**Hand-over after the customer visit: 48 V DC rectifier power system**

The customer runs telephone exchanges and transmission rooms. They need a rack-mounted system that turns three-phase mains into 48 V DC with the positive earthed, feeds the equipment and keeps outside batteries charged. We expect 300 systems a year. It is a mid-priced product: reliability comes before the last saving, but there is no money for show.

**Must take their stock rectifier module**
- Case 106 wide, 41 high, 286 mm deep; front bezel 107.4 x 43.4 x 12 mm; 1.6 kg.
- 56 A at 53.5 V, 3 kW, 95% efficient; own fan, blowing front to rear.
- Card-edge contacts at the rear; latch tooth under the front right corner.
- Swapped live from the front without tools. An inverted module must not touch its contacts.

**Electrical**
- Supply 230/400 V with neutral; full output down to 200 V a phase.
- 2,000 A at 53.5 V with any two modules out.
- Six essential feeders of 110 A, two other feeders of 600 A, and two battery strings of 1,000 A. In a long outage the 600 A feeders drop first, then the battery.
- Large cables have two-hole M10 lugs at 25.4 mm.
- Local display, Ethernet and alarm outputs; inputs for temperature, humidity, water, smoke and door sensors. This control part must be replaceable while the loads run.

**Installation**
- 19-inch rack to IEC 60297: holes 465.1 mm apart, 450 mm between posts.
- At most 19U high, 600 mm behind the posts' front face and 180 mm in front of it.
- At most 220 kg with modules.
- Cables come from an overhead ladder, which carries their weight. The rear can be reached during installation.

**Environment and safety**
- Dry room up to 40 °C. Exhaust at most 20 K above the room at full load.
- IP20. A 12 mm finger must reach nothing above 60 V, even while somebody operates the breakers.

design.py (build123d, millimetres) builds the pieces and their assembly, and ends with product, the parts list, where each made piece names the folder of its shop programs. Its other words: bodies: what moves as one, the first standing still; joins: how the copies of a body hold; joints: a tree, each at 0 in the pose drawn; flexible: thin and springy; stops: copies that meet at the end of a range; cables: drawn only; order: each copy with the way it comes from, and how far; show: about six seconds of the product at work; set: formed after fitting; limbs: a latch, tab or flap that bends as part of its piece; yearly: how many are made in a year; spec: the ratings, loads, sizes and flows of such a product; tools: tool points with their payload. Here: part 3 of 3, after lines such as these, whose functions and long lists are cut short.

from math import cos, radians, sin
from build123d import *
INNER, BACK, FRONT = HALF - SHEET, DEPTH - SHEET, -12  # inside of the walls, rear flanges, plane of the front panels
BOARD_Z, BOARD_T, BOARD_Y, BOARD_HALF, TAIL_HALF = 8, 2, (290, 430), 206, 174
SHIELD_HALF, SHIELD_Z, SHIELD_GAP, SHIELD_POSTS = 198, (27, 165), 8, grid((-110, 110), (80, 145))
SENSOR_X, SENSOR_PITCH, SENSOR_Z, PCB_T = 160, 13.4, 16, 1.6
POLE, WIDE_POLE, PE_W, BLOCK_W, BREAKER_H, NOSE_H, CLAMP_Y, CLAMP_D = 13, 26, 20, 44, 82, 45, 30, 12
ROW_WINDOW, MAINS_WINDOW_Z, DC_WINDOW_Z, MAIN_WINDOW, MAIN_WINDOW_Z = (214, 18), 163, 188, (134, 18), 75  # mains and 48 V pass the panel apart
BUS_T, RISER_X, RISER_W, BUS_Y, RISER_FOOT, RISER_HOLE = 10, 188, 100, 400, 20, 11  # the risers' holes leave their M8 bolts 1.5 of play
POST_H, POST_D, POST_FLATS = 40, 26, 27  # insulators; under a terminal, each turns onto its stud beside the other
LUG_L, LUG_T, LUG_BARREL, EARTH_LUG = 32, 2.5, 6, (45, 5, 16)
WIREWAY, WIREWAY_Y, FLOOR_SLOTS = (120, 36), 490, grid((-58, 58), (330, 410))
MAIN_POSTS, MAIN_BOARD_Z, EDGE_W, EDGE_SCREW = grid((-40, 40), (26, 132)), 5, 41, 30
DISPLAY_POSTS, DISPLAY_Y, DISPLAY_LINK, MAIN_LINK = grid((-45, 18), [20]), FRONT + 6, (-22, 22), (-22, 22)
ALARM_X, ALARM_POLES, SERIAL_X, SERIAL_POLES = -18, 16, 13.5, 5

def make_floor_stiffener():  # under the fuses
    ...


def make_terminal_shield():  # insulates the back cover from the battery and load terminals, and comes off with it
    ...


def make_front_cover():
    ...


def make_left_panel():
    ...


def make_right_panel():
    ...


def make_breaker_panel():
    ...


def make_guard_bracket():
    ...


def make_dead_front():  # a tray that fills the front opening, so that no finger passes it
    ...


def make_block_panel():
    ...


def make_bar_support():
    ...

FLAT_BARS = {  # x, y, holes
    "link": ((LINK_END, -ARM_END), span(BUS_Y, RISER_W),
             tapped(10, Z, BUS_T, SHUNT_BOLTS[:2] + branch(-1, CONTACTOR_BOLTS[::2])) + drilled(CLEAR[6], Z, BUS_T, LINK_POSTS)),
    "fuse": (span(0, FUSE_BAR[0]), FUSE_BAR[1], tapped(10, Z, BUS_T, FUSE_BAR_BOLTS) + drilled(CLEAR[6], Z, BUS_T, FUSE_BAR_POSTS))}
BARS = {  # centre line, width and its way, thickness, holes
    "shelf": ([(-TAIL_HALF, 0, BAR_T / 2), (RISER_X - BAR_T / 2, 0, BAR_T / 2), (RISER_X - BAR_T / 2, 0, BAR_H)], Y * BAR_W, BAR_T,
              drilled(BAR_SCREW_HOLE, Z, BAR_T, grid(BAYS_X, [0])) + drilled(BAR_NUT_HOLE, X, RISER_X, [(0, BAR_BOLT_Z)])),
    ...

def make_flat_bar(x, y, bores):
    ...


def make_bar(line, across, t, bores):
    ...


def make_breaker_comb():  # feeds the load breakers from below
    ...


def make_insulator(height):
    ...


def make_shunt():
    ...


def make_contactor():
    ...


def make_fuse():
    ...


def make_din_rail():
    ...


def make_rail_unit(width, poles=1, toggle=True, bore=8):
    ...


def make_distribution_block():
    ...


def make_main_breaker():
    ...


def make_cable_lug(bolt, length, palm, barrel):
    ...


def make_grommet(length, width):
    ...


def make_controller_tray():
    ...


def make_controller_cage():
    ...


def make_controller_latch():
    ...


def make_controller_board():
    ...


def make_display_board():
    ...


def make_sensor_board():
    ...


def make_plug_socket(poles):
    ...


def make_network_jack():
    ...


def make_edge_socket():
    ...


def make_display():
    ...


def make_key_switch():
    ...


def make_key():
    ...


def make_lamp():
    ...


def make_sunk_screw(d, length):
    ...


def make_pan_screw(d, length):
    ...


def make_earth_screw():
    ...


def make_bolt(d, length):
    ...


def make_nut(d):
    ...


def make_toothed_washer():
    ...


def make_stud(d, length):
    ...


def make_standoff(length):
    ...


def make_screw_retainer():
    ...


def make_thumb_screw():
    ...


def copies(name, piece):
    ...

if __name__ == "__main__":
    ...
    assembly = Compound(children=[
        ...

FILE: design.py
        *copies("Terminal shield", make_terminal_shield()),  # Terminal shield
        *copies("Floor stiffener", make_floor_stiffener()),  # Floor stiffener
        *copies("Front cover", make_front_cover()),  # Front cover
        *copies("Left panel", make_left_panel()),  # Left panel
        *copies("Right panel", make_right_panel()),  # Right panel
        *copies("Breaker panel", make_breaker_panel()),  # Breaker panel
        *copies("Guard bracket", make_guard_bracket()),  # Guard bracket
        *copies("Dead front", make_dead_front()),  # Dead front
        *copies("Block panel", make_block_panel()),  # Block panel

        *copies("Bar support", make_bar_support()),  # Bar support
        *copies("Negative riser", make_bar(*BARS["negative riser"])),  # Negative riser
        *copies("Return riser", make_bar(*BARS["return riser"])),  # Return riser
        *copies("Return bar", make_bar(*BARS["return"])),  # Return bar
        *copies("Earth bar", make_bar(*BARS["earth"])),  # Earth bar
        *copies("Link bar", make_flat_bar(*FLAT_BARS["link"])),  # Link bar
        *copies("Battery bar", make_flat_bar(*FLAT_BARS["fuse"])),  # Battery bar
        *copies("Battery terminal", make_bar(*BARS["terminal"])),  # Battery terminal
        *copies("Load terminal", make_bar(*BARS["terminal"])),  # Load terminal
        *copies("Load bar", make_flat_bar(*FLAT_BARS["fuse"])),  # Load bar
        *copies("Feeder bar", make_bar(*BARS["feeder"])),  # Feeder bar
        *copies("Breaker comb", make_breaker_comb()),  # Breaker comb
        *copies("Insulator", make_insulator(POST_H)),  # Insulator
        *copies("Tall insulator", make_insulator(POST_H + BUS_T)),  # Tall insulator
        *copies("Shunt", make_shunt()),  # Shunt
        *copies("Load contactor", make_contactor()),  # Load contactor
        *copies("Battery contactor", make_contactor()),  # Battery contactor
        *copies("Battery fuse", make_fuse()),  # Battery fuse
        *copies("Load fuse", make_fuse()),  # Load fuse
        *copies("DIN rail", make_din_rail()),  # DIN rail
        *copies("Main breaker", make_main_breaker()),  # Main breaker
        *copies("Cable lug", make_cable_lug(8, *EARTH_LUG)),  # Cable lug
        *copies("Small lug", make_cable_lug(6, LUG_L, LUG_T, LUG_BARREL)),  # Small lug
        *copies("Fused lug", make_cable_lug(6, LUG_L, LUG_T, LUG_BARREL)),  # Fused lug
        *copies("Grommet", make_grommet(*WIREWAY)),  # Grommet
        *copies("Row grommet", make_grommet(*ROW_WINDOW)),  # Row grommet
        *copies("Main grommet", make_grommet(*MAIN_WINDOW)),  # Main grommet
        *copies("Shelf breaker", make_rail_unit(POLE)),  # Shelf breaker
        *copies("Top shelf breaker", make_rail_unit(2 * POLE, 2)),  # Top shelf breaker
        *copies("Controller breaker", make_rail_unit(2 * POLE, 2)),  # Controller breaker
        *copies("Earth terminal", make_rail_unit(PE_W, toggle=False, bore=14)),  # Earth terminal
        *copies("Load breaker", make_rail_unit(WIDE_POLE)),  # Load breaker
        *copies("AC surge protector", make_rail_unit(4 * POLE, 4, toggle=False)),  # AC surge protector
        *copies("DC surge protector", make_rail_unit(POLE, toggle=False)),  # DC surge protector
        *copies("Distribution block", make_distribution_block()),  # Distribution block
        *copies("Controller tray", make_controller_tray()),  # Controller tray
        *copies("Controller cage", make_controller_cage()),  # Controller cage
        *copies("Controller latch", make_controller_latch()),  # Controller latch
        *copies("Controller board", make_controller_board()),  # Controller board
        *copies("Display board", make_display_board()),  # Display board
        *copies("Sensor board", make_sensor_board()),  # Sensor board
        *copies("Network jack", make_network_jack()),  # Network jack
        *copies("Edge socket", make_edge_socket()),  # Edge socket
        *copies("Display", make_display()),  # Display
        *copies("Key switch", make_key_switch()),  # Key switch
        *copies("Key", make_key()),  # Key
        *copies("Lamp", make_lamp()),  # Lamp
        *copies("Thumb screw", make_thumb_screw()),  # Thumb screw
        *copies("Screw retainer", make_screw_retainer()),  # Screw retainer
        *copies("Sensor socket", make_plug_socket(4)),  # Sensor socket
        *copies("Alarm socket", make_plug_socket(ALARM_POLES)),  # Alarm socket
        *copies("Serial socket", make_plug_socket(SERIAL_POLES)),  # Serial socket
        *copies("Side screw", make_sunk_screw(4, 6)),  # Side screw
        *copies("Floor screw", make_sunk_screw(4, 8)),  # Floor screw
        *copies("Cover screw", make_sunk_screw(3, 5)),  # Cover screw
        *copies("Panel screw", make_sunk_screw(3, 6)),  # Panel screw
        *copies("Board screw", make_pan_screw(3, 6)),  # Board screw
        *copies("Bar screw", make_pan_screw(4, 10)),  # Bar screw
        *copies("Earth screw", make_earth_screw()),  # Earth screw
        *copies("Rail screw", make_pan_screw(4, 5)),  # Rail screw
        *copies("Breaker screw", make_pan_screw(4, 10)),  # Breaker screw
        *copies("Riser bolt", make_bolt(8, 25)),  # Riser bolt
        *copies("Short bolt", make_bolt(8, 16)),  # Short bolt
        *copies("Insulator bolt", make_bolt(6, 20)),  # Insulator bolt
        *copies("Bus bolt", make_bolt(10, 25)),  # Bus bolt
        *copies("Tag bolt", make_bolt(10, 22)),  # Tag bolt
        *copies("Lug bolt", make_bolt(6, 12)),  # Lug bolt
        *copies("Small nut", make_nut(3)),  # Small nut
        *copies("Earth nut", make_nut(6)),  # Earth nut
        *copies("Toothed washer", make_toothed_washer()),  # Toothed washer
        *copies("Cage stud", make_stud(3, 8)),  # Cage stud
        *copies("Insulator stud", make_stud(6, 12)),  # Insulator stud
        *copies("Earth stud", make_stud(6, 20)),  # Earth stud
        *copies("Shield standoff", make_standoff(SHIELD_GAP)),  # Shield standoff
        *copies("Backplane standoff", make_standoff(BOARD_Z)),  # Backplane standoff
        *copies("Strip standoff", make_standoff(-FRONT)),  # Strip standoff
        *copies("Sensor standoff", make_standoff(SENSOR_Z)),  # Sensor standoff
        *copies("Controller standoff", make_standoff(MAIN_BOARD_Z)),  # Controller standoff
        *copies("Display standoff", make_standoff(DISPLAY_Y - FRONT)),  # Display standoff
    ])
